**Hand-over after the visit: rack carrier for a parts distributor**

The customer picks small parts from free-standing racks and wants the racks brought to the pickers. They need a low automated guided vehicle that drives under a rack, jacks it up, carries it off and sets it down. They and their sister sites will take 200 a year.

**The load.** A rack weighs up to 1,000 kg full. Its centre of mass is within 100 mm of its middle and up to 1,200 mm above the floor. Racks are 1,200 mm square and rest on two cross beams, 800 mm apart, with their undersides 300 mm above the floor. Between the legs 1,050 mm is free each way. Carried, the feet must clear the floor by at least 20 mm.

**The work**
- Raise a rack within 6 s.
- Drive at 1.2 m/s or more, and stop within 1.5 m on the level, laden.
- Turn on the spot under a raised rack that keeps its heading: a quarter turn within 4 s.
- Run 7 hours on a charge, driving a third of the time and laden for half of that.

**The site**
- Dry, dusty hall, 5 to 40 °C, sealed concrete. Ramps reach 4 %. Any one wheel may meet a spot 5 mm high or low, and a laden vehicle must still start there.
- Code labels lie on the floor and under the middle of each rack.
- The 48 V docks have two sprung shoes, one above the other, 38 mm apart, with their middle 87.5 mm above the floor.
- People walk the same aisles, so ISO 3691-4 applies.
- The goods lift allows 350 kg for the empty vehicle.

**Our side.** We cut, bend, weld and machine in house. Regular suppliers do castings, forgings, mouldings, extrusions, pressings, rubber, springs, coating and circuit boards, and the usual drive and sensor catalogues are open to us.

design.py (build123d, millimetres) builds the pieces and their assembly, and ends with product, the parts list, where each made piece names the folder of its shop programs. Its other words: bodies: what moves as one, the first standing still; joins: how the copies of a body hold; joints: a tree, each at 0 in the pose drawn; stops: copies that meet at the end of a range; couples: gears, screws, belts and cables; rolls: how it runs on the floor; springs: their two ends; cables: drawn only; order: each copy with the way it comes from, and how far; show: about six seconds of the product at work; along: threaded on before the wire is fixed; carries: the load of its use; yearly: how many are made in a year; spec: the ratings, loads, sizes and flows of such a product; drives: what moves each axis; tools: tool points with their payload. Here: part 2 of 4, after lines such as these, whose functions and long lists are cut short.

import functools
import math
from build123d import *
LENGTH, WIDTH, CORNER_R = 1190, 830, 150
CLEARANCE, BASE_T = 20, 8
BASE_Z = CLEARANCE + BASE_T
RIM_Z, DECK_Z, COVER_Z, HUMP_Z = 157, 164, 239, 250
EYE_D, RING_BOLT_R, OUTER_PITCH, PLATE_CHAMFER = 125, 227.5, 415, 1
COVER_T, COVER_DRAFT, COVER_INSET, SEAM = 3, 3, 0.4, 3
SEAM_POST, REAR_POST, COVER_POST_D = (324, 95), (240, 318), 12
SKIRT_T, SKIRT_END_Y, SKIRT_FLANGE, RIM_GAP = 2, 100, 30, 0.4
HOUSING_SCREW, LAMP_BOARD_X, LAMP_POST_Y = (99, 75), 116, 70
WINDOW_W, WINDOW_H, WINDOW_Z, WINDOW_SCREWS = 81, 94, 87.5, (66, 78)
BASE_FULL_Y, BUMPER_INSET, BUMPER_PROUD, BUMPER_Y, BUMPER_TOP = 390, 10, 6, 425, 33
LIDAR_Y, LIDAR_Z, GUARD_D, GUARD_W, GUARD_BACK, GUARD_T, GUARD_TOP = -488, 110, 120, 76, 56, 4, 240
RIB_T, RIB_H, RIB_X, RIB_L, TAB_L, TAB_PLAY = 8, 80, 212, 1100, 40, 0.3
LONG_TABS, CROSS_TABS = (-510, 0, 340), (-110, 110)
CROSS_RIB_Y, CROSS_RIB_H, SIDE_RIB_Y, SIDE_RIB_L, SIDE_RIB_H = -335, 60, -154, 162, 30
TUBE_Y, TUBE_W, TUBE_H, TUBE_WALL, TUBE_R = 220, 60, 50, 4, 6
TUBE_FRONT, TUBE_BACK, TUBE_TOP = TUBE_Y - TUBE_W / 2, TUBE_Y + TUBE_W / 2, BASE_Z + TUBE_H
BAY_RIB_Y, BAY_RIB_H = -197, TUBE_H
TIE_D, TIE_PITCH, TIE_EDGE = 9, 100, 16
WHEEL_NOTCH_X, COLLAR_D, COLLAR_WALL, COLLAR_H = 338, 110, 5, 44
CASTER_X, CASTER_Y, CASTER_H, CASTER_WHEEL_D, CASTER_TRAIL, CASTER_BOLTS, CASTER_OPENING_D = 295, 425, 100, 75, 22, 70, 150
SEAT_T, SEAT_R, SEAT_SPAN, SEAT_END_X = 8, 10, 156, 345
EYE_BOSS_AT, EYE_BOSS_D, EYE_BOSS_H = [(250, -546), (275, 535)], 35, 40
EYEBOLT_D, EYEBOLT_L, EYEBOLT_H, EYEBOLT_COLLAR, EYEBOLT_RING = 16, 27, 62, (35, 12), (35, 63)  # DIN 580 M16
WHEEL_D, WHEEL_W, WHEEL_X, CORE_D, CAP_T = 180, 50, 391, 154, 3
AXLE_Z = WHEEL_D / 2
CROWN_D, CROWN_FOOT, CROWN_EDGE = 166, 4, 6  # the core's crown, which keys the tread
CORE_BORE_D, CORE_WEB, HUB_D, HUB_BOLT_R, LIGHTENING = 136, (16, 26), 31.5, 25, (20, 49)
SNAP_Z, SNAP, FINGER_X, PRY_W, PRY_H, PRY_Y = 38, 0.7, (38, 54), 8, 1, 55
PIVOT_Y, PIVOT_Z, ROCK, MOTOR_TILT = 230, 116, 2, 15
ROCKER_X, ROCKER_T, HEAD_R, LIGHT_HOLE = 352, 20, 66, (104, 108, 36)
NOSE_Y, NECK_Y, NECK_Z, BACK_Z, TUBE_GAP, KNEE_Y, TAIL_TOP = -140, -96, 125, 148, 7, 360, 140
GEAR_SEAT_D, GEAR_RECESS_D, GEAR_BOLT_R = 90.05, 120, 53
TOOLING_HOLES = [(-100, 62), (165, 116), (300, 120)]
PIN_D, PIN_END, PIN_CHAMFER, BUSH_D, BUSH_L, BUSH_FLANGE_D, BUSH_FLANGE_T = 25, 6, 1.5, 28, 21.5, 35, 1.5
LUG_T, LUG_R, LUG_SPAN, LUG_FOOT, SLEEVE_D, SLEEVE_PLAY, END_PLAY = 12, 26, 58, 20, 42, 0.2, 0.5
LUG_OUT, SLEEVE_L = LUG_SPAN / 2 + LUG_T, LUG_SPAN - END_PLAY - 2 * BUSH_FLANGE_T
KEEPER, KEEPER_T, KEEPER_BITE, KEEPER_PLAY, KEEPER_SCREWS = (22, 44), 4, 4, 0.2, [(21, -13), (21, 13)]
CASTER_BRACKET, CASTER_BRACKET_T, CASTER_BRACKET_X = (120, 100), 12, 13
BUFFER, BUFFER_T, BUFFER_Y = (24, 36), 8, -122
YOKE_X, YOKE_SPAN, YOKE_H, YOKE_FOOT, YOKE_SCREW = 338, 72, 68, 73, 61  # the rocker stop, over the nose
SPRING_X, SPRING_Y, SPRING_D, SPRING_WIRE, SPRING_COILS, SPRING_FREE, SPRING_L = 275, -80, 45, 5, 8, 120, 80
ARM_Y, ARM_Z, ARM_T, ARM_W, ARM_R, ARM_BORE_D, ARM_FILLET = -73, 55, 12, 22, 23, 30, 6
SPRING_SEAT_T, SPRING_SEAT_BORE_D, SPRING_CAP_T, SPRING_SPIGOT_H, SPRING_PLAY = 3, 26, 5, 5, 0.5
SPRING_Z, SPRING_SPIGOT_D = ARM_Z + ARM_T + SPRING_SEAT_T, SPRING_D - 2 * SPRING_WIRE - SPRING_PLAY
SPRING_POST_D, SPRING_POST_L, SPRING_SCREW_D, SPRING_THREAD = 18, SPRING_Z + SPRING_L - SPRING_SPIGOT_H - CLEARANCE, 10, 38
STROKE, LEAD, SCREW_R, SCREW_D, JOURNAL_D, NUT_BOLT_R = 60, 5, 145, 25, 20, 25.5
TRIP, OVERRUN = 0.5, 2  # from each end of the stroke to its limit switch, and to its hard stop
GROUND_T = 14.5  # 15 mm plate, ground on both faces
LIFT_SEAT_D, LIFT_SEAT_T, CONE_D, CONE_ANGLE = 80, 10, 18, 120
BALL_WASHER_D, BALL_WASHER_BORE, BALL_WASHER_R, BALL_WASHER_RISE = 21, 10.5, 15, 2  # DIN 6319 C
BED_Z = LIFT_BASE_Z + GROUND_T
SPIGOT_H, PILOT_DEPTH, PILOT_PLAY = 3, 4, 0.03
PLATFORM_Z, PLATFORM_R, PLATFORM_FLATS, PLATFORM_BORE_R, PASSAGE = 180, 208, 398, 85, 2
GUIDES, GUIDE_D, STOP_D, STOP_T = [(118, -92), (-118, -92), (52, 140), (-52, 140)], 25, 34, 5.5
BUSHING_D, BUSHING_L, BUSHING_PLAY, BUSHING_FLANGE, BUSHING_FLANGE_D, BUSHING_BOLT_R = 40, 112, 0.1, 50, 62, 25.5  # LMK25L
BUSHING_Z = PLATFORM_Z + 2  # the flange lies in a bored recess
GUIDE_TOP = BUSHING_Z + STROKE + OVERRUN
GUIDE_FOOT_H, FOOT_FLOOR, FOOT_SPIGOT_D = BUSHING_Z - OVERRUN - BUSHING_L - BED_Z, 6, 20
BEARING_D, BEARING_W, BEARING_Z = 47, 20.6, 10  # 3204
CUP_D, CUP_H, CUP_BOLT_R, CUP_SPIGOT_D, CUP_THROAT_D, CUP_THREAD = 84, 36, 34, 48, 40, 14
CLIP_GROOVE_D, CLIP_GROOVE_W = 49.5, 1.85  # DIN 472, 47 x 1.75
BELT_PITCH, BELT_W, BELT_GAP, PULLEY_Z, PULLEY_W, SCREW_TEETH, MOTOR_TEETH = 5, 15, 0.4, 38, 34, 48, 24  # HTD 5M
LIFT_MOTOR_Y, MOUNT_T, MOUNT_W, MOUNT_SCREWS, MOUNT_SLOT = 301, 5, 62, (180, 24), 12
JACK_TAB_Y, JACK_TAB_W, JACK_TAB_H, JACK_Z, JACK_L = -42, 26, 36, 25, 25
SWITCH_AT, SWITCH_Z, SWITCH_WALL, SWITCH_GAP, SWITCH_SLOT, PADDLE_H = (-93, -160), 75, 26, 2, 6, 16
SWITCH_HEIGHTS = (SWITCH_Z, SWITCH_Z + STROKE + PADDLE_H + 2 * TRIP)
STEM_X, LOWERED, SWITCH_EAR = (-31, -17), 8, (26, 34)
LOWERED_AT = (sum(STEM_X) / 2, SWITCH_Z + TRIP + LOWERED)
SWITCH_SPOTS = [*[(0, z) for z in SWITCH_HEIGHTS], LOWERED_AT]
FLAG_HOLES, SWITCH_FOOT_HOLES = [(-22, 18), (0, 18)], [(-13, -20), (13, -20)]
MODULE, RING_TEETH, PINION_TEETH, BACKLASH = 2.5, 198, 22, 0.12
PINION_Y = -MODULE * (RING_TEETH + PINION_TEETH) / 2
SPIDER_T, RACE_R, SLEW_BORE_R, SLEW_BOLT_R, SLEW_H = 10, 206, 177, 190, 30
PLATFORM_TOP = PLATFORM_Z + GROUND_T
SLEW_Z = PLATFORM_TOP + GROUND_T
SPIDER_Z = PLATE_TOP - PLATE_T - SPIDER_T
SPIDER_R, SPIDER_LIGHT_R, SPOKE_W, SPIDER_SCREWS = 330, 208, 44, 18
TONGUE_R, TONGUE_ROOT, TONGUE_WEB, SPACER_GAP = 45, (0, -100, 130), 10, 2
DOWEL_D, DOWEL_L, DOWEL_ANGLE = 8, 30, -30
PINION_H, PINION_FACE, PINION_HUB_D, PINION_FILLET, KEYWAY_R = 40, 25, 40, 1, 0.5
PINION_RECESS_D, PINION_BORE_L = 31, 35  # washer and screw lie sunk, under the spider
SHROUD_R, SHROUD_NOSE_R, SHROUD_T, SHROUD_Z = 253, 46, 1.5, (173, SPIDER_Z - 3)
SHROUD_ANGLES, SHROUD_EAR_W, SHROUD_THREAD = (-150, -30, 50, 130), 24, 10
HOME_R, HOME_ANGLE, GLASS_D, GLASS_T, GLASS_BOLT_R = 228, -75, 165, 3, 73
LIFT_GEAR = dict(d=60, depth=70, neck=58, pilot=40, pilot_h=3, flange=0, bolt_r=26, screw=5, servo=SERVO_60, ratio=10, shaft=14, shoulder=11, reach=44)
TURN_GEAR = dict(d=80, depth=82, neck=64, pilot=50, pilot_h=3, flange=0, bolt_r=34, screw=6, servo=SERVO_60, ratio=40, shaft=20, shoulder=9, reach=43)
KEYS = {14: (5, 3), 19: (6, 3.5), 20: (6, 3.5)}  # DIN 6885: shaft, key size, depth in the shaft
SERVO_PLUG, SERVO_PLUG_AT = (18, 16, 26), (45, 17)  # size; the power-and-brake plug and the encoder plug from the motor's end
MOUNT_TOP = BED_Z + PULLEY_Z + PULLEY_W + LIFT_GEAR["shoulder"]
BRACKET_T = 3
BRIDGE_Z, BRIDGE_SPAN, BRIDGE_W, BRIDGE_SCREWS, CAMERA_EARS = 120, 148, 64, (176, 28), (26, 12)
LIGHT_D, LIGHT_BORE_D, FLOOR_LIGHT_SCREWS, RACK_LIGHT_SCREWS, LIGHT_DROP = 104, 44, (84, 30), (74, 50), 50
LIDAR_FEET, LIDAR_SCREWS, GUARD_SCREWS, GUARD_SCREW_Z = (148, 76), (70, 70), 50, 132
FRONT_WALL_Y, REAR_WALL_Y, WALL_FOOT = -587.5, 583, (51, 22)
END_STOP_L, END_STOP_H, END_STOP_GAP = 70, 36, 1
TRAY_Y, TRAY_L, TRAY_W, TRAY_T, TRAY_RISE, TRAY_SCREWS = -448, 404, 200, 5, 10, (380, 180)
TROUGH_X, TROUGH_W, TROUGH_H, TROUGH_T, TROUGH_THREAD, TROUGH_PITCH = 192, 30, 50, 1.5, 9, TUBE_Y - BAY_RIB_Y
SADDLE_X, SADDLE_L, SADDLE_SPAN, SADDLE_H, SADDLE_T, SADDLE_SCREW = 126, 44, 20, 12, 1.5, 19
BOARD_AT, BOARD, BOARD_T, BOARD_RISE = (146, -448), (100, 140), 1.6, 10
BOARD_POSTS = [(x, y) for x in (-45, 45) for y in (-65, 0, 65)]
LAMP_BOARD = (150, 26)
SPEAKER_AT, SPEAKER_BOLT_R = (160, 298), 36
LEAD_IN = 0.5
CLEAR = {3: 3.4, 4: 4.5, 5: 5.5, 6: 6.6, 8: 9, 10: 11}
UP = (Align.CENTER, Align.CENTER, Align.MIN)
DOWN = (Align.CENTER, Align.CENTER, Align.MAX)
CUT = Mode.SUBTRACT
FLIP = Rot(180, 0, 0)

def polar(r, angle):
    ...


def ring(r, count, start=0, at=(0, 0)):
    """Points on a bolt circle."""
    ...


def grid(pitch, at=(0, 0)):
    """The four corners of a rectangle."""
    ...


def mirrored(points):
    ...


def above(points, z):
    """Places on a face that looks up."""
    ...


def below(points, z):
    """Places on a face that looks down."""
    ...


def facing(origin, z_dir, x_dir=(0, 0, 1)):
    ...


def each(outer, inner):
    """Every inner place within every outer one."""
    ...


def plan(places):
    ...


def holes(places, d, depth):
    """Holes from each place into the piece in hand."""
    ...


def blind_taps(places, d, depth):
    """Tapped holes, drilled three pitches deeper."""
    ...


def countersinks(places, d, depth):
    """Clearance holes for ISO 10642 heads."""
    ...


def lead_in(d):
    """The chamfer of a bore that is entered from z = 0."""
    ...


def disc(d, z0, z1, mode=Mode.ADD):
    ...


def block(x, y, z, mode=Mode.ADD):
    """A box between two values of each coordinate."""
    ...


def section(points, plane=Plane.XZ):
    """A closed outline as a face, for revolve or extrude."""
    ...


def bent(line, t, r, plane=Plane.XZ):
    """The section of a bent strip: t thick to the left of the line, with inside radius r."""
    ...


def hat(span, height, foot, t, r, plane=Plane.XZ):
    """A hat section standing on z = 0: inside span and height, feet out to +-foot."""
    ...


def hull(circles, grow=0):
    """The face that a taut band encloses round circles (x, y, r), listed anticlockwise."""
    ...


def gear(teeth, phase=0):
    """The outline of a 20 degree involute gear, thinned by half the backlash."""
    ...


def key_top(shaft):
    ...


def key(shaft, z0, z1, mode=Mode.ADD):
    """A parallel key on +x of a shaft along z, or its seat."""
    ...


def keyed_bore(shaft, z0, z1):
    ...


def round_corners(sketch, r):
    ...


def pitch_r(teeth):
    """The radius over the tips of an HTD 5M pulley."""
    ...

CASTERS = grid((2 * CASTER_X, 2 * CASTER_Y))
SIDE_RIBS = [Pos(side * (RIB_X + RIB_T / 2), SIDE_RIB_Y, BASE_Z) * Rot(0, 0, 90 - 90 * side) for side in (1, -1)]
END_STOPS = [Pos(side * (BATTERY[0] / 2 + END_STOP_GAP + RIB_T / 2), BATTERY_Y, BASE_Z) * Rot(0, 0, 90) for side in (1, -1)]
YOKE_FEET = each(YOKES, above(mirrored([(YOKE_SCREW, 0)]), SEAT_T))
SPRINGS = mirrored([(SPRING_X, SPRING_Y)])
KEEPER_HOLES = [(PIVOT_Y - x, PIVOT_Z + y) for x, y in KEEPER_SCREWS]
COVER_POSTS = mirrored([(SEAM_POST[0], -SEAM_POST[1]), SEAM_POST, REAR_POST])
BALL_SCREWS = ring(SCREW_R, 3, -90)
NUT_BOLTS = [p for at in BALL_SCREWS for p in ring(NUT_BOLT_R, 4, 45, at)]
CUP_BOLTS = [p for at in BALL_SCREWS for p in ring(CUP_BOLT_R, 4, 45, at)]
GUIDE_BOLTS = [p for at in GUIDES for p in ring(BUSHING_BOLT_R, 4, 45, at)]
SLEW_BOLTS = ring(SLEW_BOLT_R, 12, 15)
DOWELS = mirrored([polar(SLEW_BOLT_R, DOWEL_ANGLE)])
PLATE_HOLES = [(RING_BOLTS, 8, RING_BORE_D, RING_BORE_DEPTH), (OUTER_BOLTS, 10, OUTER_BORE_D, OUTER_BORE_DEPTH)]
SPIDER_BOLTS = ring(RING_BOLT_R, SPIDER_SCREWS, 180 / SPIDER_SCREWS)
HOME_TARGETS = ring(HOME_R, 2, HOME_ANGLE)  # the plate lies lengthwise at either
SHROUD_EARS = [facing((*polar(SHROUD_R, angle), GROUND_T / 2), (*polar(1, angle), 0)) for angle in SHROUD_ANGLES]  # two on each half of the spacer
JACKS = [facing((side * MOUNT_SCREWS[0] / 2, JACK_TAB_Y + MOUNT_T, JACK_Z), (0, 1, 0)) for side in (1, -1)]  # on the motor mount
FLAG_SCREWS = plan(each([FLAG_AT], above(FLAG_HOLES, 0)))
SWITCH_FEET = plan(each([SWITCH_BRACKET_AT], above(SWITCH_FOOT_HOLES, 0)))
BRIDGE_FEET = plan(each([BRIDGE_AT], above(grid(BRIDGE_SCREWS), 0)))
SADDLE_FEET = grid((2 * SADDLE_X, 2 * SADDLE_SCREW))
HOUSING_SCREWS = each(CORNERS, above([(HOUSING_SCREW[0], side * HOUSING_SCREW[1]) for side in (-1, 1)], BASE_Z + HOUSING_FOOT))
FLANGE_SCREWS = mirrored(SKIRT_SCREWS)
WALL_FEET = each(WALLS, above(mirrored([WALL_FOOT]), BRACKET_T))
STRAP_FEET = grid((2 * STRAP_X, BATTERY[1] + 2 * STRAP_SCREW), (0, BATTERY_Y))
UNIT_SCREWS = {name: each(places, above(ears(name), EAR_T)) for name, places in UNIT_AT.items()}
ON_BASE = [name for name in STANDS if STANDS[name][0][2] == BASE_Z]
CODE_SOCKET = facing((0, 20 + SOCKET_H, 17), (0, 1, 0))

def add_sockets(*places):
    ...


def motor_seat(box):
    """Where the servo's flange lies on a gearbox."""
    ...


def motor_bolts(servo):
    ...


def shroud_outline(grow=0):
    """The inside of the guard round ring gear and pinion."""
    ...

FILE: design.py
# ---------------------------------------------------------------- welded frame


def make_base_plate():
    with BuildPart() as base:
        with BuildSketch(Plane.XY.offset(CLEARANCE)):
            RectangleRounded(WIDTH - 2 * BUMPER_INSET, LENGTH - 2 * BUMPER_INSET, CORNER_R - BUMPER_INSET)
            RectangleRounded(WIDTH, 2 * BASE_FULL_Y, 4)
            with Locations(*mirrored([(WHEEL_NOTCH_X + 60, 0)])):
                RectangleRounded(120, 2 * SKIRT_END_Y, 12, mode=CUT)
            Circle((COLLAR_D + TAB_PLAY) / 2, mode=CUT)
            with Locations(*CASTERS):
                Circle(CASTER_OPENING_D / 2, mode=CUT)
            for points, d in ((BALL_SCREWS, LIFT_SEAT_D), (mirrored(EYE_BOSS_AT), EYE_BOSS_D), (SPRINGS, SPRING_POST_D)):
                with Locations(*points):
                    Circle((d + TAB_PLAY) / 2, mode=CUT)
            with Locations(SPEAKER_AT, *ring(17, 6, 0, SPEAKER_AT)):
                Circle(4.5, mode=CUT)
            with Locations(*mirrored([(RIB_X, y) for y in LONG_TABS]), *plan(END_STOPS)):
                Rectangle(RIB_T + TAB_PLAY, TAB_L + TAB_PLAY, mode=CUT)
            with Locations(*[(x, y) for x in CROSS_TABS for y in (CROSS_RIB_Y, BAY_RIB_Y)], *plan(each(SIDE_RIBS, [Pos(SIDE_RIB_L / 2, 0)]))):
                Rectangle(TAB_L + TAB_PLAY, RIB_T + TAB_PLAY, mode=CUT)
        extrude(amount=BASE_T)
        countersinks(below(COVER_POSTS, CLEARANCE), 6, BASE_T)
        holes(above(plan(YOKE_FEET), BASE_Z), 8, BASE_T)
        holes(above(grid(MOUNT_SCREWS, (0, LIFT_MOTOR_Y)) + STRAP_FEET, BASE_Z), 6, BASE_T)
        m5 = FLANGE_SCREWS + plan(HOUSING_SCREWS + WALL_FEET) + SWITCH_FEET + grid(LIDAR_FEET, (0, LIDAR_Y)) + grid(TRAY_SCREWS, (0, TRAY_Y))
        holes(above(m5, BASE_Z), 5, BASE_T)
        holes(above([p for name in ON_BASE for p in plan(UNIT_SCREWS[name])] + ring(SPEAKER_BOLT_R, 2, 90, SPEAKER_AT), BASE_Z), 4, BASE_T)
    return base.part


def rib(outline, tabs, ties=0):
    """A rib along x that stands on z = 0, with tabs into the base and a row of holes for the looms' cable ties."""
    with BuildPart() as piece:
        with BuildSketch(Plane.XZ):
            Polygon(*outline, align=None)
            with Locations(*[(x, 0) for x in tabs]):
                Rectangle(TAB_L, 2 * (BASE_T - 2))
            if ties:
                with Locations((0, max(z for _, z in outline) - TIE_EDGE)), GridLocations(TIE_PITCH, 0, ties, 1):
                    Circle(TIE_D / 2, mode=CUT)
        extrude(amount=RIB_T / 2, both=True)
    return piece.part


def make_long_rib():
    """Notched over the cross tube."""
    end, front, back = RIB_L / 2, TUBE_FRONT - TAB_PLAY / 2, TUBE_BACK + TAB_PLAY / 2
    notch = [(front, 0), (front, TUBE_H), (back, TUBE_H), (back, 0)]
    return rib([(-end, 0), *notch, (end, 0), (end, RIB_H - 50), (end - 50, RIB_H), (50 - end, RIB_H), (-end, RIB_H - 50)], LONG_TABS, 4)


def rib_across(height):
    end = RIB_X - RIB_T / 2
    return rib([(-end, 0), (end, 0), (end, height), (-end, height)], CROSS_TABS, 4)


def make_cross_rib():
    return rib_across(CROSS_RIB_H)


def make_bay_rib():
    """Carries the front ball screw's seat, and the front ends of the cable troughs."""
    with BuildPart() as piece:
        add(rib_across(BAY_RIB_H))
        blind_taps(above(mirrored([(TROUGH_X, 0)]), BAY_RIB_H), 4, TROUGH_THREAD)
    return piece.part


def make_cross_tube():
    """Runs across the whole frame, and hands its load to the rockers' pivots."""
    with BuildPart() as piece:
        with BuildSketch(Plane.YZ):
            RectangleRounded(TUBE_W, TUBE_H, TUBE_R)
            RectangleRounded(TUBE_W - 2 * TUBE_WALL, TUBE_H - 2 * TUBE_WALL, TUBE_R - TUBE_WALL, mode=CUT)
        extrude(amount=ROCKER_X + LUG_OUT, both=True)
        holes(above(mirrored([(TROUGH_X, 0)]), TUBE_H / 2), 4, TUBE_WALL)
    return piece.part


def lug_outline():
    """Stands on the base and hooks over the cross tube; x is the vehicle's y, and y its height."""
    top, toe, heel = PIVOT_Z + LUG_R, TUBE_FRONT - LUG_FOOT, TUBE_BACK - TUBE_R
    sole = [(toe, BASE_Z), (TUBE_FRONT, BASE_Z), (TUBE_FRONT, TUBE_TOP), (heel, TUBE_TOP)]
    with BuildSketch() as outline:
        Polygon(*sole, (PIVOT_Y + LUG_R, PIVOT_Z - LUG_R / 2), (PIVOT_Y + LUG_R, top), (TUBE_FRONT + TUBE_R, top), (toe, TUBE_TOP), align=None)
        fillet([v for v in outline.vertices() if v.Y > TUBE_TOP + 1], LUG_R / 2)
    return outline.sketch


def make_pivot_lug():
    with BuildPart() as lug:
        extrude(lug_outline(), LUG_T)
        holes([Pos(PIVOT_Y, PIVOT_Z, LUG_T)], PIN_D + PILOT_PLAY, LUG_T)
        holes(above(KEEPER_HOLES, LUG_T), 6, LUG_T)
    return lug.part


def cone_depth(d):
    """How far under its mouth the lift seat's cone has a diameter."""
    return (CONE_D - d) / 2 / math.tan(math.radians(CONE_ANGLE / 2))


def make_lift_seat():
    """Let into the base under a ball screw; a spherical washer lies in its cone."""
    with BuildPart() as seat:
        disc(LIFT_SEAT_D, 0, LIFT_SEAT_T)
        countersinks([FLIP], 10, LIFT_SEAT_T)
        with Locations((0, 0, LIFT_SEAT_T)):
            Cone(0, CONE_D / 2, cone_depth(0), align=DOWN, mode=CUT)
    return seat.part


def make_eye_boss():
    """Let into the base, and tapped through for a lifting eye."""
    return tube(EYE_BOSS_D, EYEBOLT_D, 0, EYE_BOSS_H)


def make_battery_stop():
    """Keeps the battery from sliding across."""
    end = END_STOP_L / 2
    return rib([(-end, 0), (end, 0), (end - 10, END_STOP_H), (10 - end, END_STOP_H)], [0])


def make_camera_collar():
    """Stiffens the floor camera's opening, and shuts it off from the belt up to the light board."""
    return tube(COLLAR_D, COLLAR_D - 2 * COLLAR_WALL, 0, COLLAR_H)


def make_side_rib():
    return rib([(0, 0), (SIDE_RIB_L, 0), (SIDE_RIB_L, SIDE_RIB_H / 2), (SIDE_RIB_L / 2, SIDE_RIB_H), (0, SIDE_RIB_H)], [SIDE_RIB_L / 2])


def make_caster_seat():
    under, half = CASTER_H - BASE_Z, SEAT_SPAN / 2
    inner = RIB_X + RIB_T / 2 - CASTER_X
    with BuildPart() as seat:
        extrude(bent([(-half, 0), (-half, under), (half, under), (half, 0)], SEAT_T, SEAT_R, Plane.YZ.offset(inner)), SEAT_END_X - CASTER_X - inner, dir=(1, 0, 0))
        holes(above(grid((CASTER_BOLTS, CASTER_BOLTS)), under + SEAT_T), CLEAR[8], SEAT_T)
    return seat.part


def make_caster_plate():
    with BuildPart() as plate:
        with BuildSketch(Plane.XY.offset(CASTER_H - 10)):
            RectangleRounded(90, 90, 8)
        extrude(amount=10)
        disc(72, CASTER_H - 15, CASTER_H - 10)
        disc(40, CASTER_H - 15, CASTER_H - 2, CUT)
        holes(above(grid((CASTER_BOLTS, CASTER_BOLTS)), CASTER_H), 8, 10)
    return plate.part


def make_caster_fork():
    axle = CASTER_WHEEL_D / 2
    with BuildPart() as fork:
        disc(76, CASTER_H - 22, CASTER_H - 15.05)
        disc(39.9, CASTER_H - 16, CASTER_H - 2.05)
        extrude(Plane.YZ * hull([(CASTER_TRAIL, axle, 16), (24, CASTER_H - 28, 8), (-22, CASTER_H - 28, 8)]), 7, both=True)
        holes([facing((7, CASTER_TRAIL, axle), (1, 0, 0))], 15.1, 14)
    return fork.part


def make_caster_wheels():
    """Twin polyurethane wheels on their axle."""
    r = CASTER_WHEEL_D / 2
    with BuildPart() as wheels:
        half = [(7.5, 7.1), (12, 7.1), (12, 8), (r - 2, 8), (r, 10), (r, 31), (r - 2, 33), (r - 9, 33), (r - 11, 30), (9, 30), (9, 33), (0, 33)]
        revolve(section([(a, -b) for a, b in half[::-1]] + half), Axis.Z)
    return wheels.part


def make_eyebolt():
    inside, outside = EYEBOLT_RING
    with BuildPart() as bolt:
        disc(EYEBOLT_D, -EYEBOLT_L, 0)
        disc(EYEBOLT_COLLAR[0], 0, EYEBOLT_COLLAR[1])
        with Locations(Pos(0, 0, EYEBOLT_H - outside / 2) * Rot(90, 0, 0)):
            Torus((outside + inside) / 4, (outside - inside) / 4)
    return bolt.part


# ---------------------------------------------------------------- servos and gearboxes


def servo(size):
    """Stator, brake and encoder of a servo; the shaft points along +z from the flange at z = 0."""
    frame, length = size["frame"], size["length"]
    with BuildPart() as motor:
        with BuildSketch():
            RectangleRounded(frame, frame, 4)
        extrude(amount=-8)
        for z0, z1, less in ((-8, 60 - length, 1), (60 - length, 59 - length, 3), (59 - length, 26 - length, 1), (26 - length, -length, 5)):
            with BuildSketch(Plane.XY.offset(z0)):
                Rectangle(frame - less, frame - less)
                with Locations(*ring(size["bolt_r"] + 3, 4, 45)):
                    Circle(10.5, mode=CUT)
            extrude(amount=z1 - z0)
        disc(size["pilot"], 0, 3)
        with Locations(*[(frame / 2 + SERVO_PLUG[0] / 2 - 1.5, 0, at - length) for at in SERVO_PLUG_AT]):
            Box(SERVO_PLUG[0] + 3, *SERVO_PLUG[1:])
        disc(size["shaft"] + 1.1, 12 - length, 3, CUT)
        disc(0.5 * frame + 1, 66 - length, -16, CUT)
        holes(motor_bolts(size), CLEAR[size["screw"]], 8)
    return motor.part


def rotor(size):
    with BuildPart() as shaft:
        disc(size["shaft"] + 1, 12.1 - size["length"], 3)
        disc(0.5 * size["frame"], 66.1 - size["length"], -16.1)
        disc(size["shaft"], 0, size["reach"])
        chamfer(shaft.faces().sort_by(Axis.Z)[-1].edges(), 0.5)
        key(size["shaft"], 8, size["reach"] - 2)
    return shaft.part


def gear_bolts(box):
    return ring(box["bolt_r"], 12) if box["flange"] else ring(box["bolt_r"], 4, 45)


def gear_case(box):
    """Right-angle planetary gearbox: output along +z from the face at z = 0, servo on +x."""
    d, depth, neck, size = box["d"], box["depth"], box["neck"], box["servo"]
    seat = motor_seat(box)
    with BuildPart() as case:
        disc(d, -depth - d / 2, 0)
        chamfer(case.faces().sort_by(Axis.Z)[0].edges(), 4)
        disc(box["pilot"], 0, box["pilot_h"])
        chamfer(case.faces().sort_by(Axis.Z)[-1].edges(), 0.5)
        if box["flange"]:
            disc(box["flange"], -10, 0)
        with BuildSketch(Plane(seat)):
            RectangleRounded(size["frame"], size["frame"], 4)
        extrude(amount=18)
        with BuildSketch(Plane(seat)):
            RectangleRounded(size["frame"] - 6, size["frame"] - 6, 10)
        extrude(amount=neck)
        holes([seat * FLIP], size["pilot"] + 0.04, 4)
        holes([seat * FLIP], size["shaft"] + 14.1, neck + 12)
        holes([seat * FLIP * Pos(0, 0, -9.9)], size["shaft"] + 22.1, 10.2)
        holes([p * FLIP for p in each([seat], motor_bolts(size))], size["screw"], 14)
        disc(0.7 * box["pilot"] + 0.1, -depth / 3, box["pilot_h"], CUT)
        disc(20.1, -depth, 0, CUT)
        holes(above(gear_bolts(box), 0), box["screw"], 10 if box["flange"] else 16)
    return case.part


def gear_input(box):
    """The keyed sleeve that takes the servo's shaft, in the servo's coordinates."""
    size = box["servo"]
    with BuildPart() as sleeve:
        disc(size["shaft"] + 14, 5, box["neck"] + 11.9)
        disc(size["shaft"] + 22, 10, 20)
        keyed_bore(size["shaft"], 5, size["reach"] + 2)
    return sleeve.part


def gear_output(box):
    with BuildPart() as output:
        disc(20, -box["depth"] + box["servo"]["shaft"] / 2 + 7.1, 0)
        disc(0.7 * box["pilot"], -box["depth"] / 3 + 0.1, box["pilot_h"])
        if box["flange"]:  # ISO 9409-1-50 bolt circle
            face = WHEEL_X - WHEEL_W / 2 + CORE_WEB[0] - ROCKER_X
            disc(0.7 * box["pilot"], 0, face)
            disc(HUB_D - 0.04, face, face + 6)
            chamfer(output.faces().sort_by(Axis.Z)[-1].edges(), 0.5)
            holes(above(ring(HUB_BOLT_R, 8), face), 6, 14)
        else:
            disc(box["shaft"] + 5, 0, box["shoulder"])
            disc(box["shaft"], 0, box["reach"])
            chamfer(output.faces().sort_by(Axis.Z)[-1].edges(), 0.5)
            key(box["shaft"], box["shoulder"] + 2, box["reach"] - 2)
            holes([Pos(0, 0, box["reach"])], box["screw"], 16)
    return output.part


# ---------------------------------------------------------------- drive wheels and rockers


def rim_profile():
    """The core's outside, from its inner face at z = 0."""
    half = [(CORE_D / 2, 0), (CORE_D / 2, CROWN_FOOT), (CROWN_D / 2, CROWN_EDGE)]
    return half + [(r, WHEEL_W - z) for r, z in half[::-1]]


def core_profile():
    """Radius and height of the wheel core's section; z = 0 is its inner face."""
    bore, hub = CORE_BORE_D / 2, HUB_D / 2
    inner = [(hub + 0.5, CORE_WEB[0]), (bore - 3, CORE_WEB[0]), (bore, CORE_WEB[0] - 3), (bore, 0)]
    groove = [(bore, SNAP_Z + 1.5), (bore + SNAP + 0.2, SNAP_Z + 1.5), (bore + SNAP + 0.2, SNAP_Z - 1.5), (bore, SNAP_Z - 1.5)]
    outer = [(bore + 1, WHEEL_W), (bore, WHEEL_W - 1), *groove, (bore, CORE_WEB[1] + 3), (bore - 3, CORE_WEB[1]), (hub, CORE_WEB[1]), (hub, CORE_WEB[0] + 0.5)]
    return inner + rim_profile() + outer


def make_wheel_core():
    with BuildPart() as core:
        revolve(section(core_profile()), Axis.Z)
        holes(above(ring(HUB_BOLT_R, 8), CORE_WEB[1]), CLEAR[6], CORE_WEB[1])
        holes(above(ring(LIGHTENING[1], 6), CORE_WEB[1]), LIGHTENING[0], CORE_WEB[1])
    return core.part


def make_tread():
    with BuildPart() as tread:
        disc(WHEEL_D, 0, WHEEL_W)
        fillet(tread.edges().filter_by(GeomType.CIRCLE), 1.5)
        revolve(section([(0, 0), *rim_profile(), (0, WHEEL_W)]), Axis.Z, mode=CUT)
    return tread.part

def cap_profile():
    """The cap lies on the core's rim at z = 0; a bead snaps into the core's groove, and its 45 degree back lets it be prised out."""
    lip, bead = CORE_BORE_D / 2 - 0.1, SNAP_Z - WHEEL_W
    face = [(0, CAP_T), (CORE_D / 2 - 1, CAP_T), (CORE_D / 2, CAP_T - 1), (CORE_D / 2, 0)]
    return face + [(lip, 0), (lip, bead + 1.6), (lip + SNAP, bead + 1.6 - SNAP), (lip + SNAP, bead + 0.2), (lip - 0.4, bead - 2.5), (lip - 1.4, bead - 2.5), (lip - 1.65, 0), (0, 0)]


def pry_relief(side, reach, mode):
    """Room for a blade under the cap's rim, beside a finger."""
    x = sum(FINGER_X) / 2
    block((side * (x - PRY_W / 2), side * (x + PRY_W / 2)), (side * PRY_Y, side * reach), (0, PRY_H), mode)


def make_hub_cap():
    with BuildPart() as cap:
        outline = section(cap_profile())
        roots = [v for v in outline.vertices() if abs(v.Z) < 0.01 and 0 < v.X < CORE_BORE_D / 2]
        revolve(outline.fillet_2d(0.6, roots), Axis.Z)
        near, far = FINGER_X
        for gap in ((-CORE_D, -far), (-near, near), (far, CORE_D)):  # leaves four fingers of the lip
            block(gap, (-CORE_D, CORE_D), (-WHEEL_W, 0), CUT)
        for side in (-1, 1):
            pry_relief(side, CORE_D, CUT)
    return cap.part


def rocked(y, z, angle):
    """A point turned about the pivot; a positive angle lifts the tail."""
    point = Vector(y - PIVOT_Y, z - PIVOT_Z).rotate(Axis.Z, angle)
    return PIVOT_Y + point.X, PIVOT_Z + point.Y


def rocker_outline():
    """x is the vehicle's y, and y its height. At each end of the rock the nose lies flat on one of its two buffers."""
    sole, end = CASTER_H + CASTER_BRACKET_T, CASTER_Y + CASTER_BRACKET[1] / 2
    chin = [rocked(y, BASE_Z + BUFFER_T, -ROCK) for y in (NOSE_Y, 0)]
    brow = [rocked(y, BASE_Z + YOKE_H - BUFFER_T, ROCK) for y in (NECK_Y, NOSE_Y)]
    under = [*chin, (TUBE_FRONT, TUBE_TOP + TUBE_GAP), (TUBE_BACK + TUBE_GAP, TUBE_TOP + TUBE_GAP), (KNEE_Y, sole), (end, sole)]
    with BuildSketch() as outline:
        Polygon(*under, (end, TAIL_TOP), (TUBE_BACK, BACK_Z), (0, BACK_Z), (-HEAD_R / 2, NECK_Z), *brow, align=None)
        with Locations((0, AXLE_Z)):
            Circle(HEAD_R)
        round_corners(outline, 4)
        with Locations(LIGHT_HOLE[:2]):
            Circle(LIGHT_HOLE[2] / 2, mode=CUT)
    return outline.sketch


def make_left_rocker():
    """The gearbox's flange lies in the recess, on the plate's middle plane at z = 0."""
    with BuildPart() as rocker:
        extrude(rocker_outline(), ROCKER_T / 2, both=True)
        holes(above(TOOLING_HOLES, ROCKER_T / 2), CLEAR[6], ROCKER_T)
        holes([Pos(PIVOT_Y, PIVOT_Z, ROCKER_T / 2)], SLEEVE_D + SLEEVE_PLAY, ROCKER_T)
        holes([Pos(0, AXLE_Z, 0)], GEAR_RECESS_D, ROCKER_T / 2)
        holes([Pos(0, AXLE_Z, ROCKER_T / 2)], GEAR_SEAT_D, ROCKER_T / 2)
        with Locations((0, AXLE_Z, 0)):
            lead_in(GEAR_SEAT_D)
        holes(above(ring(GEAR_BOLT_R, 6, MOTOR_TILT, (0, AXLE_Z)), ROCKER_T / 2), CLEAR[6], ROCKER_T / 2)
    return rocker.part


def make_right_rocker():
    left = make_left_rocker()
    with BuildPart() as rocker:
        mirror(left, Plane.XY)
    return rocker.part


def make_pivot_sleeve():
    with BuildPart() as sleeve:
        disc(SLEEVE_D, -SLEEVE_L / 2, SLEEVE_L / 2)
        disc(BUSH_D, -SLEEVE_L / 2, SLEEVE_L / 2, CUT)
        chamfer(sleeve.edges().filter_by(GeomType.CIRCLE).filter_by(lambda e: e.radius < SLEEVE_D / 2 - 1), LEAD_IN)
    return sleeve.part


def make_pivot_bush():
    """Its flange lies on the sleeve's end at z = 0."""
    with BuildPart() as bush:
        disc(BUSH_D, BUSH_FLANGE_T - BUSH_L, 0)
        disc(BUSH_FLANGE_D, 0, BUSH_FLANGE_T)
        disc(PIN_D + 0.06, BUSH_FLANGE_T - BUSH_L, BUSH_FLANGE_T, CUT)
    return bush.part


def make_pivot_pin():
    """The keeper plate lies in its slot, against sliding and turning."""
    with BuildPart() as pin:
        disc(PIN_D, -LUG_OUT, LUG_OUT + KEEPER_T + PIN_END)
        chamfer(pin.edges().filter_by(GeomType.CIRCLE), PIN_CHAMFER)
        block((PIN_D / 2 - KEEPER_BITE - KEEPER_PLAY, PIN_D), (-PIN_D, PIN_D), (LUG_OUT - KEEPER_PLAY, LUG_OUT + KEEPER_T + KEEPER_PLAY), CUT)
    return pin.part


def make_keeper_plate():
    with BuildPart() as keeper:
        with BuildSketch():
            with Locations((PIN_D / 2 - KEEPER_BITE + KEEPER[0] / 2, 0)):
                RectangleRounded(*KEEPER, 3)
        extrude(amount=KEEPER_T)
        holes(above(KEEPER_SCREWS, KEEPER_T), CLEAR[6], KEEPER_T)
    return keeper.part


def make_caster_bracket():
    """Welded under the rocker's tail; +x is outboard."""
    with BuildPart() as bracket:
        with BuildSketch():
            with Locations((CASTER_BRACKET_X, 0)):
                RectangleRounded(*CASTER_BRACKET, 6)
        extrude(amount=CASTER_BRACKET_T)
        holes(above(grid((CASTER_BOLTS, CASTER_BOLTS)), CASTER_BRACKET_T), CLEAR[8], CASTER_BRACKET_T)
    return bracket.part


def make_rocker_stop():
    """A yoke over the rocker's nose, which holds the upper buffer."""
    with BuildPart() as yoke:
        extrude(hat(YOKE_SPAN, YOKE_H, YOKE_FOOT, SEAT_T, SEAT_R), BUFFER[1] / 2, both=True)
        holes(above(mirrored([(YOKE_SCREW, 0)]), SEAT_T), CLEAR[8], SEAT_T)
    return yoke.part


def make_buffer():
    with BuildPart() as buffer:
        with BuildSketch():
            RectangleRounded(*BUFFER, 4)
        extrude(amount=BUFFER_T)
    return buffer.part


def make_spring_arm():
    """Welded to the rocker's inner face; +x is outboard. Its neck passes between the cover post and the gearbox's flange."""
    with BuildPart() as arm:
        with BuildSketch() as outline:
            Circle(ARM_R)
            with Locations((0, ARM_Y - SPRING_Y)):
                Rectangle(ROCKER_X - ROCKER_T / 2 - SPRING_X, ARM_W, align=(Align.MIN, Align.CENTER))
            fillet([v for v in outline.vertices() if 0 < v.X < ARM_R and abs(v.Y) > 1], ARM_FILLET)
            Circle(ARM_BORE_D / 2, mode=CUT)
        extrude(amount=ARM_T)
    return arm.part


def make_spring_post():
    """Let into the base; its thread is deep enough for the screw to catch while the spring is still slack."""
    with BuildPart() as piece:
        disc(SPRING_POST_D, 0, SPRING_POST_L)
        chamfer(piece.edges().filter_by(GeomType.CIRCLE), 1)
        blind_taps([Pos(0, 0, SPRING_POST_L)], SPRING_SCREW_D, SPRING_THREAD)
    return piece.part


def spigot_profile(d, face, out):
    """A spigot that stands up (1) or down (-1) from the spring's flange, from its chamfered end to the flange's rim."""
    end = face + out * SPRING_SPIGOT_H
    return [(d / 2 - LEAD_IN, end), (d / 2, end - out * LEAD_IN), (d / 2, face), (SPRING_D / 2, face)]


def spring_seat_profiles():
    return spigot_profile(SPRING_SPIGOT_D, SPRING_SEAT_T, 1), spigot_profile(ARM_BORE_D - SPRING_PLAY, 0, -1)


def make_spring_seat():
    """Centres the spring on the arm; its bore clears the post through the whole rock."""
    (upper, lower), bore = spring_seat_profiles(), SPRING_SEAT_BORE_D / 2
    with BuildPart() as seat:
        revolve(section([(bore, upper[0][1]), *upper, *lower[::-1], (bore, lower[0][1])]), Axis.Z)
    return seat.part


def make_spring_cap():
    """The spring bears on it at z = 0, and its spigot on the post."""
    spigot = spigot_profile(SPRING_SPIGOT_D, 0, -1)
    with BuildPart() as piece:
        revolve(section([(0, -SPRING_SPIGOT_H), *spigot, (SPRING_D / 2, SPRING_CAP_T), (0, SPRING_CAP_T)]), Axis.Z)
        holes([Pos(0, 0, SPRING_CAP_T)], CLEAR[SPRING_SCREW_D], SPRING_CAP_T + SPRING_SPIGOT_H)
    return piece.part


def make_rocker_spring():
    return tube(SPRING_D, SPRING_D - 2 * SPRING_WIRE, 0, SPRING_L)


# ---------------------------------------------------------------- lift

GUIDE_L = GUIDE_TOP - BED_Z - FOOT_FLOOR
POST_L = COVER_Z - COVER_T - BASE_Z
ROD_THREAD, POST_THREAD = 18, 14
SCREW_KEY = (PULLEY_Z + 2, PULLEY_Z + PULLEY_W - 4)
PILOTS = [(BALL_SCREWS, CUP_SPIGOT_D + PILOT_PLAY), (GUIDES, FOOT_SPIGOT_D + PILOT_PLAY)]


def rod(d, length, thread, depth):
    """A bar with chamfered ends, tapped at both."""
    with BuildPart() as bar:
        disc(d, 0, length)
        chamfer(bar.edges().filter_by(GeomType.CIRCLE), 1)
        blind_taps([Pos(0, 0, length), FLIP], thread, depth)
    return bar.part


def make_cover_post():
    return rod(COVER_POST_D, POST_L, 6, POST_THREAD)


def make_guide_rod():
    return rod(GUIDE_D, GUIDE_L, 8, ROD_THREAD)


def foot_profile():
    """The rod stands in its socket, the spigot in the lift base, and its top stops the guide bearing."""
    r, bore, hole, spigot, top = GUIDE_D, GUIDE_D / 2 + 0.015, CLEAR[8] / 2, FOOT_SPIGOT_D / 2, GUIDE_FOOT_H
    sole = [(hole, -SPIGOT_H), (spigot - LEAD_IN, -SPIGOT_H), (spigot, LEAD_IN - SPIGOT_H), (spigot, 0), (r - 1, 0), (r, 1)]
    return sole + [(r, 10), (r - 4, 14), (r - 4, top - 1), (r - 5, top), (bore + 0.7, top), (bore, top - 0.7), (bore, FOOT_FLOOR), (hole, FOOT_FLOOR)]


def make_guide_foot():
    with BuildPart() as piece:
        revolve(section(foot_profile()), Axis.Z)
    return piece.part


def make_guide_bearing():
    """A plain linear bearing, which takes tilting moments; it hangs from its flange at z = 0, whose turned corners centre it."""
    with BuildPart() as bearing:
        with BuildSketch():
            Rectangle(BUSHING_FLANGE, BUSHING_FLANGE)
            Circle(BUSHING_FLANGE_D / 2, mode=Mode.INTERSECT)
        extrude(amount=-8)
        disc(BUSHING_D, -BUSHING_L, 0)
        disc(GUIDE_D + BUSHING_PLAY, -BUSHING_L, 0, CUT)
        holes(below(ring(BUSHING_BOLT_R, 4, 45), -8), CLEAR[5], 8)
        holes(below(ring(BUSHING_BOLT_R, 4, 45), -8), 9, 5)
    return bearing.part


def make_spherical_washer():
    """Its flat side is at z = 0, and its ball lies in the lift seat's cone."""
    centre = BALL_WASHER_R / math.sin(math.radians(CONE_ANGLE / 2)) - cone_depth(0) - BALL_WASHER_RISE
    with BuildPart() as washer:
        with Locations((0, 0, centre)):
            Sphere(BALL_WASHER_R)
        disc(BALL_WASHER_D, -BALL_WASHER_R, 0, Mode.INTERSECT)
        disc(BALL_WASHER_BORE, -BALL_WASHER_R, 0, CUT)
    return washer.part


def lift_base_outline():
    (front, left, right), foot = [(*at, CUP_D / 2 + 1) for at in BALL_SCREWS], GUIDE_D + 4
    with BuildSketch() as outline:
        add(hull([front, (*GUIDES[0], foot), left, (*GUIDES[2], foot), (*GUIDES[3], foot), right, (*GUIDES[1], foot)]))
        Circle(COLLAR_D / 2 + 6, mode=CUT)
    return outline.sketch


def make_lift_base():
    with BuildPart() as base:
        extrude(lift_base_outline(), GROUND_T, dir=(0, 0, 1))
        for points, d in PILOTS:
            holes(above(points, GROUND_T), d, PILOT_DEPTH)
        countersinks(below(CUP_BOLTS, 0), 6, GROUND_T)
        countersinks(below(GUIDES, 0), 8, GROUND_T)
        for points, d in ((BALL_SCREWS, 10), (BRIDGE_FEET, 5), (SADDLE_FEET, 4)):
            holes(above(points, GROUND_T), d, GROUND_T)
    return base.part


def make_stop_washer():
    """Tops a guide rod as the upper hard stop; the screw's head lies sunk in it."""
    with BuildPart() as washer:
        revolve(section(stop_profile()), Axis.Z)
    return washer.part


def stop_profile():
    return [(CLEAR[8] / 2, 0), (STOP_D / 2, 0), (STOP_D / 2, STOP_T - 0.5), (STOP_D / 2 - 0.5, STOP_T), (9, STOP_T), (CLEAR[8] / 2, STOP_T - 9 + CLEAR[8] / 2)]


def cup_profile():
    seat, outer, spigot, clip = BEARING_D / 2, CUP_D / 2, CUP_SPIGOT_D / 2, BEARING_Z + BEARING_W
    groove = [(seat, clip + CLIP_GROOVE_W), (CLIP_GROOVE_D / 2, clip + CLIP_GROOVE_W), (CLIP_GROOVE_D / 2, clip), (seat, clip)]
    outside = [(CUP_THROAT_D / 2, -SPIGOT_H), (spigot - LEAD_IN, -SPIGOT_H), (spigot, LEAD_IN - SPIGOT_H), (spigot, 0), (outer, 0), (outer, CUP_H - 2), (outer - 2, CUP_H)]
    return outside + [(seat + 0.8, CUP_H), (seat, CUP_H - 0.8), *groove, (seat, BEARING_Z), (CUP_THROAT_D / 2, BEARING_Z)]


def make_bearing_housing():
    with BuildPart() as housing:
        revolve(section(cup_profile()), Axis.Z)
        blind_taps(below(ring(CUP_BOLT_R, 4, 45), 0), 6, CUP_THREAD)
    return housing.part


def tube(outer, bore, z0, z1):
    with BuildPart() as piece:
        disc(outer, z0, z1)
        disc(bore, z0, z1, CUT)
    return piece.part


def make_circlip():
    with BuildPart() as clip:
        disc(CLIP_GROOVE_D, 0, 1.75)
        disc(41, 0, 1.75, CUT)
        block((0, CLIP_GROOVE_D), (-5, 5), (0, 1.75), CUT)
    return clip.part


def make_lock_nut():
    with BuildPart() as nut:  # KM4
        disc(32, 0, 6)
        disc(JOURNAL_D, 0, 6, CUT)
        with PolarLocations(16, 4):
            Box(4, 4, 6, align=UP, mode=CUT)
    return nut.part


def make_ball_screw():
    with BuildPart() as shaft:
        disc(JOURNAL_D, 2, PULLEY_Z + PULLEY_W)
        disc(SCREW_D, PULLEY_Z + PULLEY_W, PLATFORM_Z + STROKE + OVERRUN + 2 - BED_Z)
        chamfer([f.edge() for f in shaft.faces().sort_by(Axis.Z)[:: len(shaft.faces()) - 1]], 0.8)
        key(JOURNAL_D, *SCREW_KEY, CUT)
    return shaft.part


def make_key():
    with BuildPart() as piece:
        key(JOURNAL_D, *SCREW_KEY)
    return piece.part


def make_ball_nut():
    with BuildPart() as nut:  # SFU2505
        disc(62, -10, 0)
        block((-31, 31), (-24, 24), (-10, 0), Mode.INTERSECT)
        disc(40, -51, 0)
        disc(SCREW_D + 0.06, -51, 0, CUT)
        holes(above(ring(NUT_BOLT_R, 4, 45), 0), 6, 10)
    return nut.part


def pulley_teeth(teeth, z0, z1):
    with BuildSketch(Plane.XY.offset(z0)) as outline:
        Circle(pitch_r(teeth))
        with PolarLocations(pitch_r(teeth) - 0.5, teeth):
            Circle(1.6, mode=CUT)
    extrude(outline.sketch, z1 - z0)


def make_screw_pulley():
    hub = BEARING_Z + BEARING_W
    with BuildPart() as pulley:
        pulley_teeth(SCREW_TEETH, PULLEY_Z, PULLEY_Z + PULLEY_W)
        disc(84, PULLEY_Z, PULLEY_Z + 1.5)  # keeps the belts from walking down
        disc(30, hub, PULLEY_Z)
        keyed_bore(JOURNAL_D, hub, PULLEY_Z + PULLEY_W)
    return pulley.part


def make_motor_pulley():
    with BuildPart() as pulley:
        pulley_teeth(MOTOR_TEETH, 0, PULLEY_W)
        disc(43, 0, 1.5)
        disc(43, PULLEY_W - 1.5, PULLEY_W)
        keyed_bore(LIFT_GEAR["shaft"], 0, PULLEY_W)
    return pulley.part


def make_belt():
    front, left, right = [(x, y, pitch_r(SCREW_TEETH)) for x, y in BALL_SCREWS]
    wheels = [front, left, (0, LIFT_MOTOR_Y, pitch_r(MOTOR_TEETH)), right]
    with BuildPart() as belt:
        extrude(hull(wheels, 1.8), BELT_W / 2, both=True)
        extrude(hull(wheels), BELT_W / 2, both=True, mode=CUT)
    return belt.part


def make_motor_mount():
    """Carries the lift's gearbox. It slides on its slots, and two jack screws in its tabs bear on the cross tube to tension the belts."""
    top, foot = MOUNT_TOP - BASE_Z, (MOUNT_SCREWS[0] + JACK_TAB_W) / 2
    with BuildPart() as mount:
        extrude(hat(120, top - MOUNT_T, foot, MOUNT_T, MOUNT_T), MOUNT_W / 2, both=True)
        for x in (-foot, foot - JACK_TAB_W):
            extrude(bent([(JACK_TAB_Y, JACK_TAB_H), (JACK_TAB_Y, 0), (0, 0)], MOUNT_T, MOUNT_T, Plane.YZ.offset(x)), JACK_TAB_W, dir=(1, 0, 0))
        holes(JACKS, 6, MOUNT_T)
        holes([Pos(0, 0, top)], LIFT_GEAR["pilot"] + 0.4, MOUNT_T)
        holes(above(gear_bolts(LIFT_GEAR), top), CLEAR[5], MOUNT_T)
        with BuildSketch():
            with Locations(*grid(MOUNT_SCREWS)):
                SlotCenterToCenter(MOUNT_SLOT, CLEAR[6], rotation=90)
        extrude(amount=MOUNT_T, mode=CUT)
    return mount.part


def platform_outline():
    with BuildSketch() as outline:
        Circle(PLATFORM_R)
        Rectangle(2 * PLATFORM_R + 2, PLATFORM_FLATS, mode=Mode.INTERSECT)
        Circle(PLATFORM_BORE_R, mode=CUT)
        for points, d in ((BALL_SCREWS, SCREW_D + 2 * PASSAGE), (GUIDES, STOP_D + 2 * PASSAGE)):
            with Locations(*points):
                Circle(d / 2, mode=CUT)
    return outline.sketch


def make_lift_platform():
    with BuildPart() as platform:
        extrude(platform_outline(), GROUND_T)
        holes(below(GUIDES, 0), BUSHING_FLANGE_D + PILOT_PLAY, BUSHING_Z - PLATFORM_Z)
        for points, d in ((NUT_BOLTS, CLEAR[6]), (GUIDE_BOLTS, 5), (SLEW_BOLTS, 8), (FLAG_SCREWS, 4)):  # the ball nuts float until their screws are tightened
            holes(above(points, GROUND_T), d, GROUND_T)
    return platform.part


def make_flag():
    """Hangs under the platform; its paddle passes the two limit switches, and its stem the safety switch beside them."""
    drop = SWITCH_Z + TRIP - PLATFORM_Z
    with BuildPart() as flag:
        extrude(bent([(28, 0), (0, 0), (0, drop)], 2, 2, Plane.YZ.offset(STEM_X[0])), 9 - STEM_X[0], dir=(1, 0, 0))
        block((STEM_X[1], 9), (0, 2), (drop + PADDLE_H, -9), CUT)
        holes(above(FLAG_HOLES, 0), CLEAR[4], 2)
    return flag.part


def make_switch_bracket():
    """Each switch is set in its slot, between two nuts."""
    with BuildPart() as bracket:
        extrude(bent([(-32, 0), (0, 0), (0, SWITCH_HEIGHTS[1] + 14 - BASE_Z)], BRACKET_T, BRACKET_T, Plane.YZ), 21, both=True)
        with BuildSketch(Plane.XZ):
            with Locations((LOWERED_AT[0], LOWERED_AT[1] - BASE_Z)):
                RectangleRounded(*SWITCH_EAR, 2)
        extrude(amount=BRACKET_T)
        with BuildSketch(Plane.XZ):
            with Locations(*[(x, z - BASE_Z) for x, z in SWITCH_SPOTS]):
                SlotCenterToCenter(SWITCH_SLOT, 12.5, rotation=90)
        extrude(amount=BRACKET_T, mode=CUT)
        holes(above(SWITCH_FOOT_HOLES, BRACKET_T), CLEAR[5], BRACKET_T)
    return bracket.part


def make_proximity_switch():
    """M12 x 1 barrel; it senses toward +z from z = 0."""
    with BuildPart() as switch:
        disc(12, -44, 0)
        disc(8, -50, -44)
    return switch.part


# ---------------------------------------------------------------- turntable


def spacer_outline(end):
    """The front (-1) or the rear half of the spacer between platform and slewing ring."""
    with BuildSketch() as outline:
        for angle in SHROUD_ANGLES:
            Rectangle(SHROUD_R + 5, SHROUD_EAR_W, rotation=angle, align=(Align.MIN, Align.CENTER))
        Circle(SHROUD_R, mode=Mode.INTERSECT)
        Circle(RACE_R)
        add(hull([(0, PINION_Y, TONGUE_R), TONGUE_ROOT]))
        Circle(SLEW_BORE_R, mode=CUT)
        fillet([v for v in outline.vertices() if abs(math.hypot(v.X, v.Y) - RACE_R) < 0.01 and abs(v.Y) > 1], 8)
        split(bisect_by=Plane((0, end * SPACER_GAP / 2, 0), z_dir=(0, end, 0)))
    return outline.sketch


def spacer_half(end):
    """Starts a half of the spacer, with the holes for the slewing ring's screws and the ears' threads for the guard."""
    extrude(spacer_outline(end), GROUND_T, dir=(0, 0, 1))
    holes(above([(x, y) for x, y in SLEW_BOLTS if y * end > 0], GROUND_T), CLEAR[8], GROUND_T)
    blind_taps([ear for ear in SHROUD_EARS if ear.position.Y * end > 0], 4, SHROUD_THREAD)


def make_spacer_ring():
    """The front half seats the slewing ring on two dowels and the pinion's gearbox in a bored pilot, which fixes their centre distance."""
    with BuildPart() as spacer:
        spacer_half(-1)
        holes([Pos(0, PINION_Y, 0) * FLIP], TURN_GEAR["d"] + 2, GROUND_T - TONGUE_WEB)
        for points, d in (
            ([(0, PINION_Y)], TURN_GEAR["pilot"] + PILOT_PLAY),
            (DOWELS, DOWEL_D),
            (ring(TURN_GEAR["bolt_r"], 4, 45, (0, PINION_Y)), CLEAR[6]),
            ([polar(HOME_R, HOME_ANGLE)], 12),
        ):
            holes(above(points, GROUND_T), d, GROUND_T)
    return spacer.part


def make_spacer_arc():
    """The rear half, ground with the front one."""
    with BuildPart() as spacer:
        spacer_half(1)
    return spacer.part


RACE_Z = (SPIDER_Z - SLEW_Z) / 2


def race(r):
    """The line between the slewing ring's two rings, over the row of balls."""
    return [(r, RACE_Z - 5), (r + 5, RACE_Z), (r, RACE_Z + 5)]


def make_slewing_inner():
    with BuildPart() as inner:
        revolve(section([(SLEW_BORE_R, 0), (RACE_R, 0), *race(RACE_R), (RACE_R, SLEW_H), (SLEW_BORE_R, SLEW_H)]), Axis.Z)
        holes(above(SLEW_BOLTS, SLEW_H), CLEAR[8], SLEW_H)
        holes(below(DOWELS, 0), DOWEL_D + PILOT_PLAY, DOWEL_L - GROUND_T + 3)
    return inner.part


def make_slewing_gear():
    top, r = SPIDER_Z - SLEW_Z, RACE_R + 0.05
    with BuildPart() as outer:
        extrude(Pos(0, 0, top - SLEW_H) * gear(RING_TEETH, 180 / RING_TEETH), SLEW_H, dir=(0, 0, 1))
        revolve(section([(0, 0), (r, 0), *race(r), (r, top), (0, top)]), Axis.Z, mode=CUT)
        holes(above(SPIDER_BOLTS, top), 8, 20)
        holes(below(HOME_TARGETS, top - SLEW_H), 6, 12)
    return outer.part


def make_pinion():
    """Its inside corners are rounded for the quench."""
    shaft = TURN_GEAR["shaft"]
    with BuildPart() as pinion:
        extrude(Pos(0, 0, PINION_H - PINION_FACE) * gear(PINION_TEETH), PINION_FACE, dir=(0, 0, 1))
        disc(PINION_HUB_D, 0, PINION_H - PINION_FACE)
        disc(PINION_RECESS_D, PINION_BORE_L, PINION_H, CUT)
        circles = pinion.edges().filter_by(GeomType.CIRCLE).filter_by(lambda e: e.is_closed)
        fillet([e for e in circles if 0 < e.arc_center.Z < PINION_H - 1], PINION_FILLET)
        disc(shaft, 0, PINION_H, CUT)
        with BuildSketch():
            RectangleRounded(key_top(shaft) + KEYWAY_R, KEYS[shaft][0], KEYWAY_R, align=(Align.MIN, Align.CENTER))
        extrude(amount=PINION_H, mode=CUT)
        lead_in(shaft)
    return pinion.part


def make_gear_guard():
    """A smooth wall round ring gear and pinion, from 3 under the spider; fully raised, it still reaches into the covers."""
    low, high = [z - PLATFORM_TOP for z in SHROUD_Z]
    with BuildPart() as guard:
        for grow, mode in ((SHROUD_T, Mode.ADD), (0, CUT)):
            extrude(Pos(0, 0, low) * shroud_outline(grow), high - low, dir=(0, 0, 1), mode=mode)
        holes(each(SHROUD_EARS, [Pos(0, 0, SHROUD_T)]), CLEAR[4], 2 * SHROUD_T)
    return guard.part


def make_spider():
    """Brings the plate's load onto the slewing ring, and carries the upper camera's window. Its smooth round rim is the lid of the guard, nose and all."""
    with BuildPart() as spider:
        with BuildSketch(mode=Mode.PRIVATE) as lights:
            Circle(SPIDER_LIGHT_R)
            Circle(GLASS_D / 2 + 14, mode=CUT)
            for turn in (45, 135):
                Rectangle(2 * SPIDER_R, SPOKE_W, rotation=turn, mode=CUT)
            round_corners(lights, 15)
        with BuildSketch():
            Circle(SPIDER_R)
            Circle(EYE_D / 2, mode=CUT)
            add(lights.sketch, mode=CUT)
        extrude(amount=SPIDER_T)
        countersinks(above(SPIDER_BOLTS, SPIDER_T), 8, SPIDER_T)
        for points, thread, *_ in PLATE_HOLES:
            holes(above(points, SPIDER_T), thread, SPIDER_T)
        holes(above(ring(GLASS_BOLT_R, 4, 45), SPIDER_T), 4, SPIDER_T)
    return spider.part


def make_plate_window():
    with BuildPart() as pane:
        disc(GLASS_D, 0, GLASS_T)
        holes(above(ring(GLASS_BOLT_R, 4, 45), GLASS_T), CLEAR[4], GLASS_T)
    return pane.part


# ---------------------------------------------------------------- sensors and electrics


def make_camera_bridge():
    top = BRIDGE_Z + BRACKET_T - BED_Z
    with BuildPart() as bridge:
        extrude(hat(BRIDGE_SPAN, top - BRACKET_T, BRIDGE_SCREWS[0] / 2 + 10, BRACKET_T, BRACKET_T), BRIDGE_W / 2, both=True)
        holes(above(grid(BRIDGE_SCREWS), BRACKET_T), CLEAR[5], BRACKET_T)
        holes(above(grid([2 * v for v in CAMERA_EARS]) + grid(FLOOR_LIGHT_SCREWS) + grid(RACK_LIGHT_SCREWS), top), 3, BRACKET_T)
    return bridge.part


def make_code_camera():
    with BuildPart() as camera:
        block((-20, 20), (-20, 20), (0, 34))
        fillet(camera.edges().filter_by(Axis.Z), 3)
        block((-31, 31), (CAMERA_EARS[1] - 6, CAMERA_EARS[1] + 5), (0, 3))
        revolve(section([(0, 34), (11, 34), (11, 42), (15, 42), (15, 56), (12, 56), (10, 53), (0, 54)]), Axis.Z)
        add_sockets(CODE_SOCKET)
        holes(above(mirrored([CAMERA_EARS]), 3), CLEAR[3], 3)
    return camera.part


def ring_light(screws):
    with BuildPart() as board:
        disc(LIGHT_D, 0, BOARD_T)
        disc(LIGHT_BORE_D, 0, BOARD_T, CUT)
        holes(above(grid(screws), BOARD_T), 3.2, BOARD_T)
    return board.part


def make_floor_light_board():
    return ring_light(FLOOR_LIGHT_SCREWS)

def make_rack_light_board():
    """Infrared, through the smoked window in the load plate."""
    return ring_light(RACK_LIGHT_SCREWS)


def make_cable_saddle():
    """Covers a camera's and a light's leads where they pass under the belts."""
    with BuildPart() as saddle:
        extrude(hat(SADDLE_SPAN, SADDLE_H, SADDLE_SCREW + 6, SADDLE_T, SADDLE_T, Plane.YZ), SADDLE_L / 2, both=True)
        holes(above([(0, side * SADDLE_SCREW) for side in (-1, 1)], SADDLE_T), CLEAR[4], SADDLE_T)
    return saddle.part


def make_cable_trough():
    """With the long rib it makes a channel that takes a loom past the lift; its wall faces the belts."""
    with BuildPart() as trough:
        extrude(bent([(-TROUGH_W / 2, TROUGH_H), (-TROUGH_W / 2, 0), (TROUGH_W / 2, 0)], TROUGH_T, TROUGH_T), TROUGH_PITCH / 2 + 7, both=True)
        holes(above([(0, side * TROUGH_PITCH / 2) for side in (-1, 1)], TROUGH_T), CLEAR[4], TROUGH_T)
    return trough.part


def board(size, points):
    with BuildPart() as piece:
        Box(*size, BOARD_T, align=UP)
        holes(above(points, BOARD_T), 3.2, BOARD_T)
    return piece.part


def make_lamp_board():
    return board(LAMP_BOARD, mirrored([(LAMP_POST_Y, 0)]))


def make_control_board():
    return board(BOARD, BOARD_POSTS)


def make_lidar_bracket():
    top = LIDAR_Z - BASE_Z
    with BuildPart() as bracket:
        extrude(hat(116, top - BRACKET_T, LIDAR_FEET[0] / 2 + 11, BRACKET_T, BRACKET_T), 50, both=True)
        holes(above(grid(LIDAR_FEET), BRACKET_T) + above(grid(LIDAR_SCREWS), top), CLEAR[5], BRACKET_T)
    return bracket.part


def make_end_bracket():
    """Carries the obstacle camera at the front, and the charging contacts at the rear."""
    middle = Plane((0, 0, WINDOW_Z - BASE_Z), (1, 0, 0), (0, -1, 0))
    with BuildPart() as bracket:
        extrude(bent([(0, WINDOW_Z + 52 - BASE_Z), (0, 0), (WALL_FOOT[1] + 11, 0)], BRACKET_T, BRACKET_T, Plane.YZ), WALL_FOOT[0] + 10, both=True)
        with BuildSketch(middle):
            RectangleRounded(50, 66, 5)
        extrude(amount=-BRACKET_T, mode=CUT)
        holes(each([middle.location], above(grid(WINDOW_SCREWS), 0)), CLEAR[4], BRACKET_T)
        holes(above(mirrored([WALL_FOOT]), BRACKET_T), CLEAR[5], BRACKET_T)
    return bracket.part
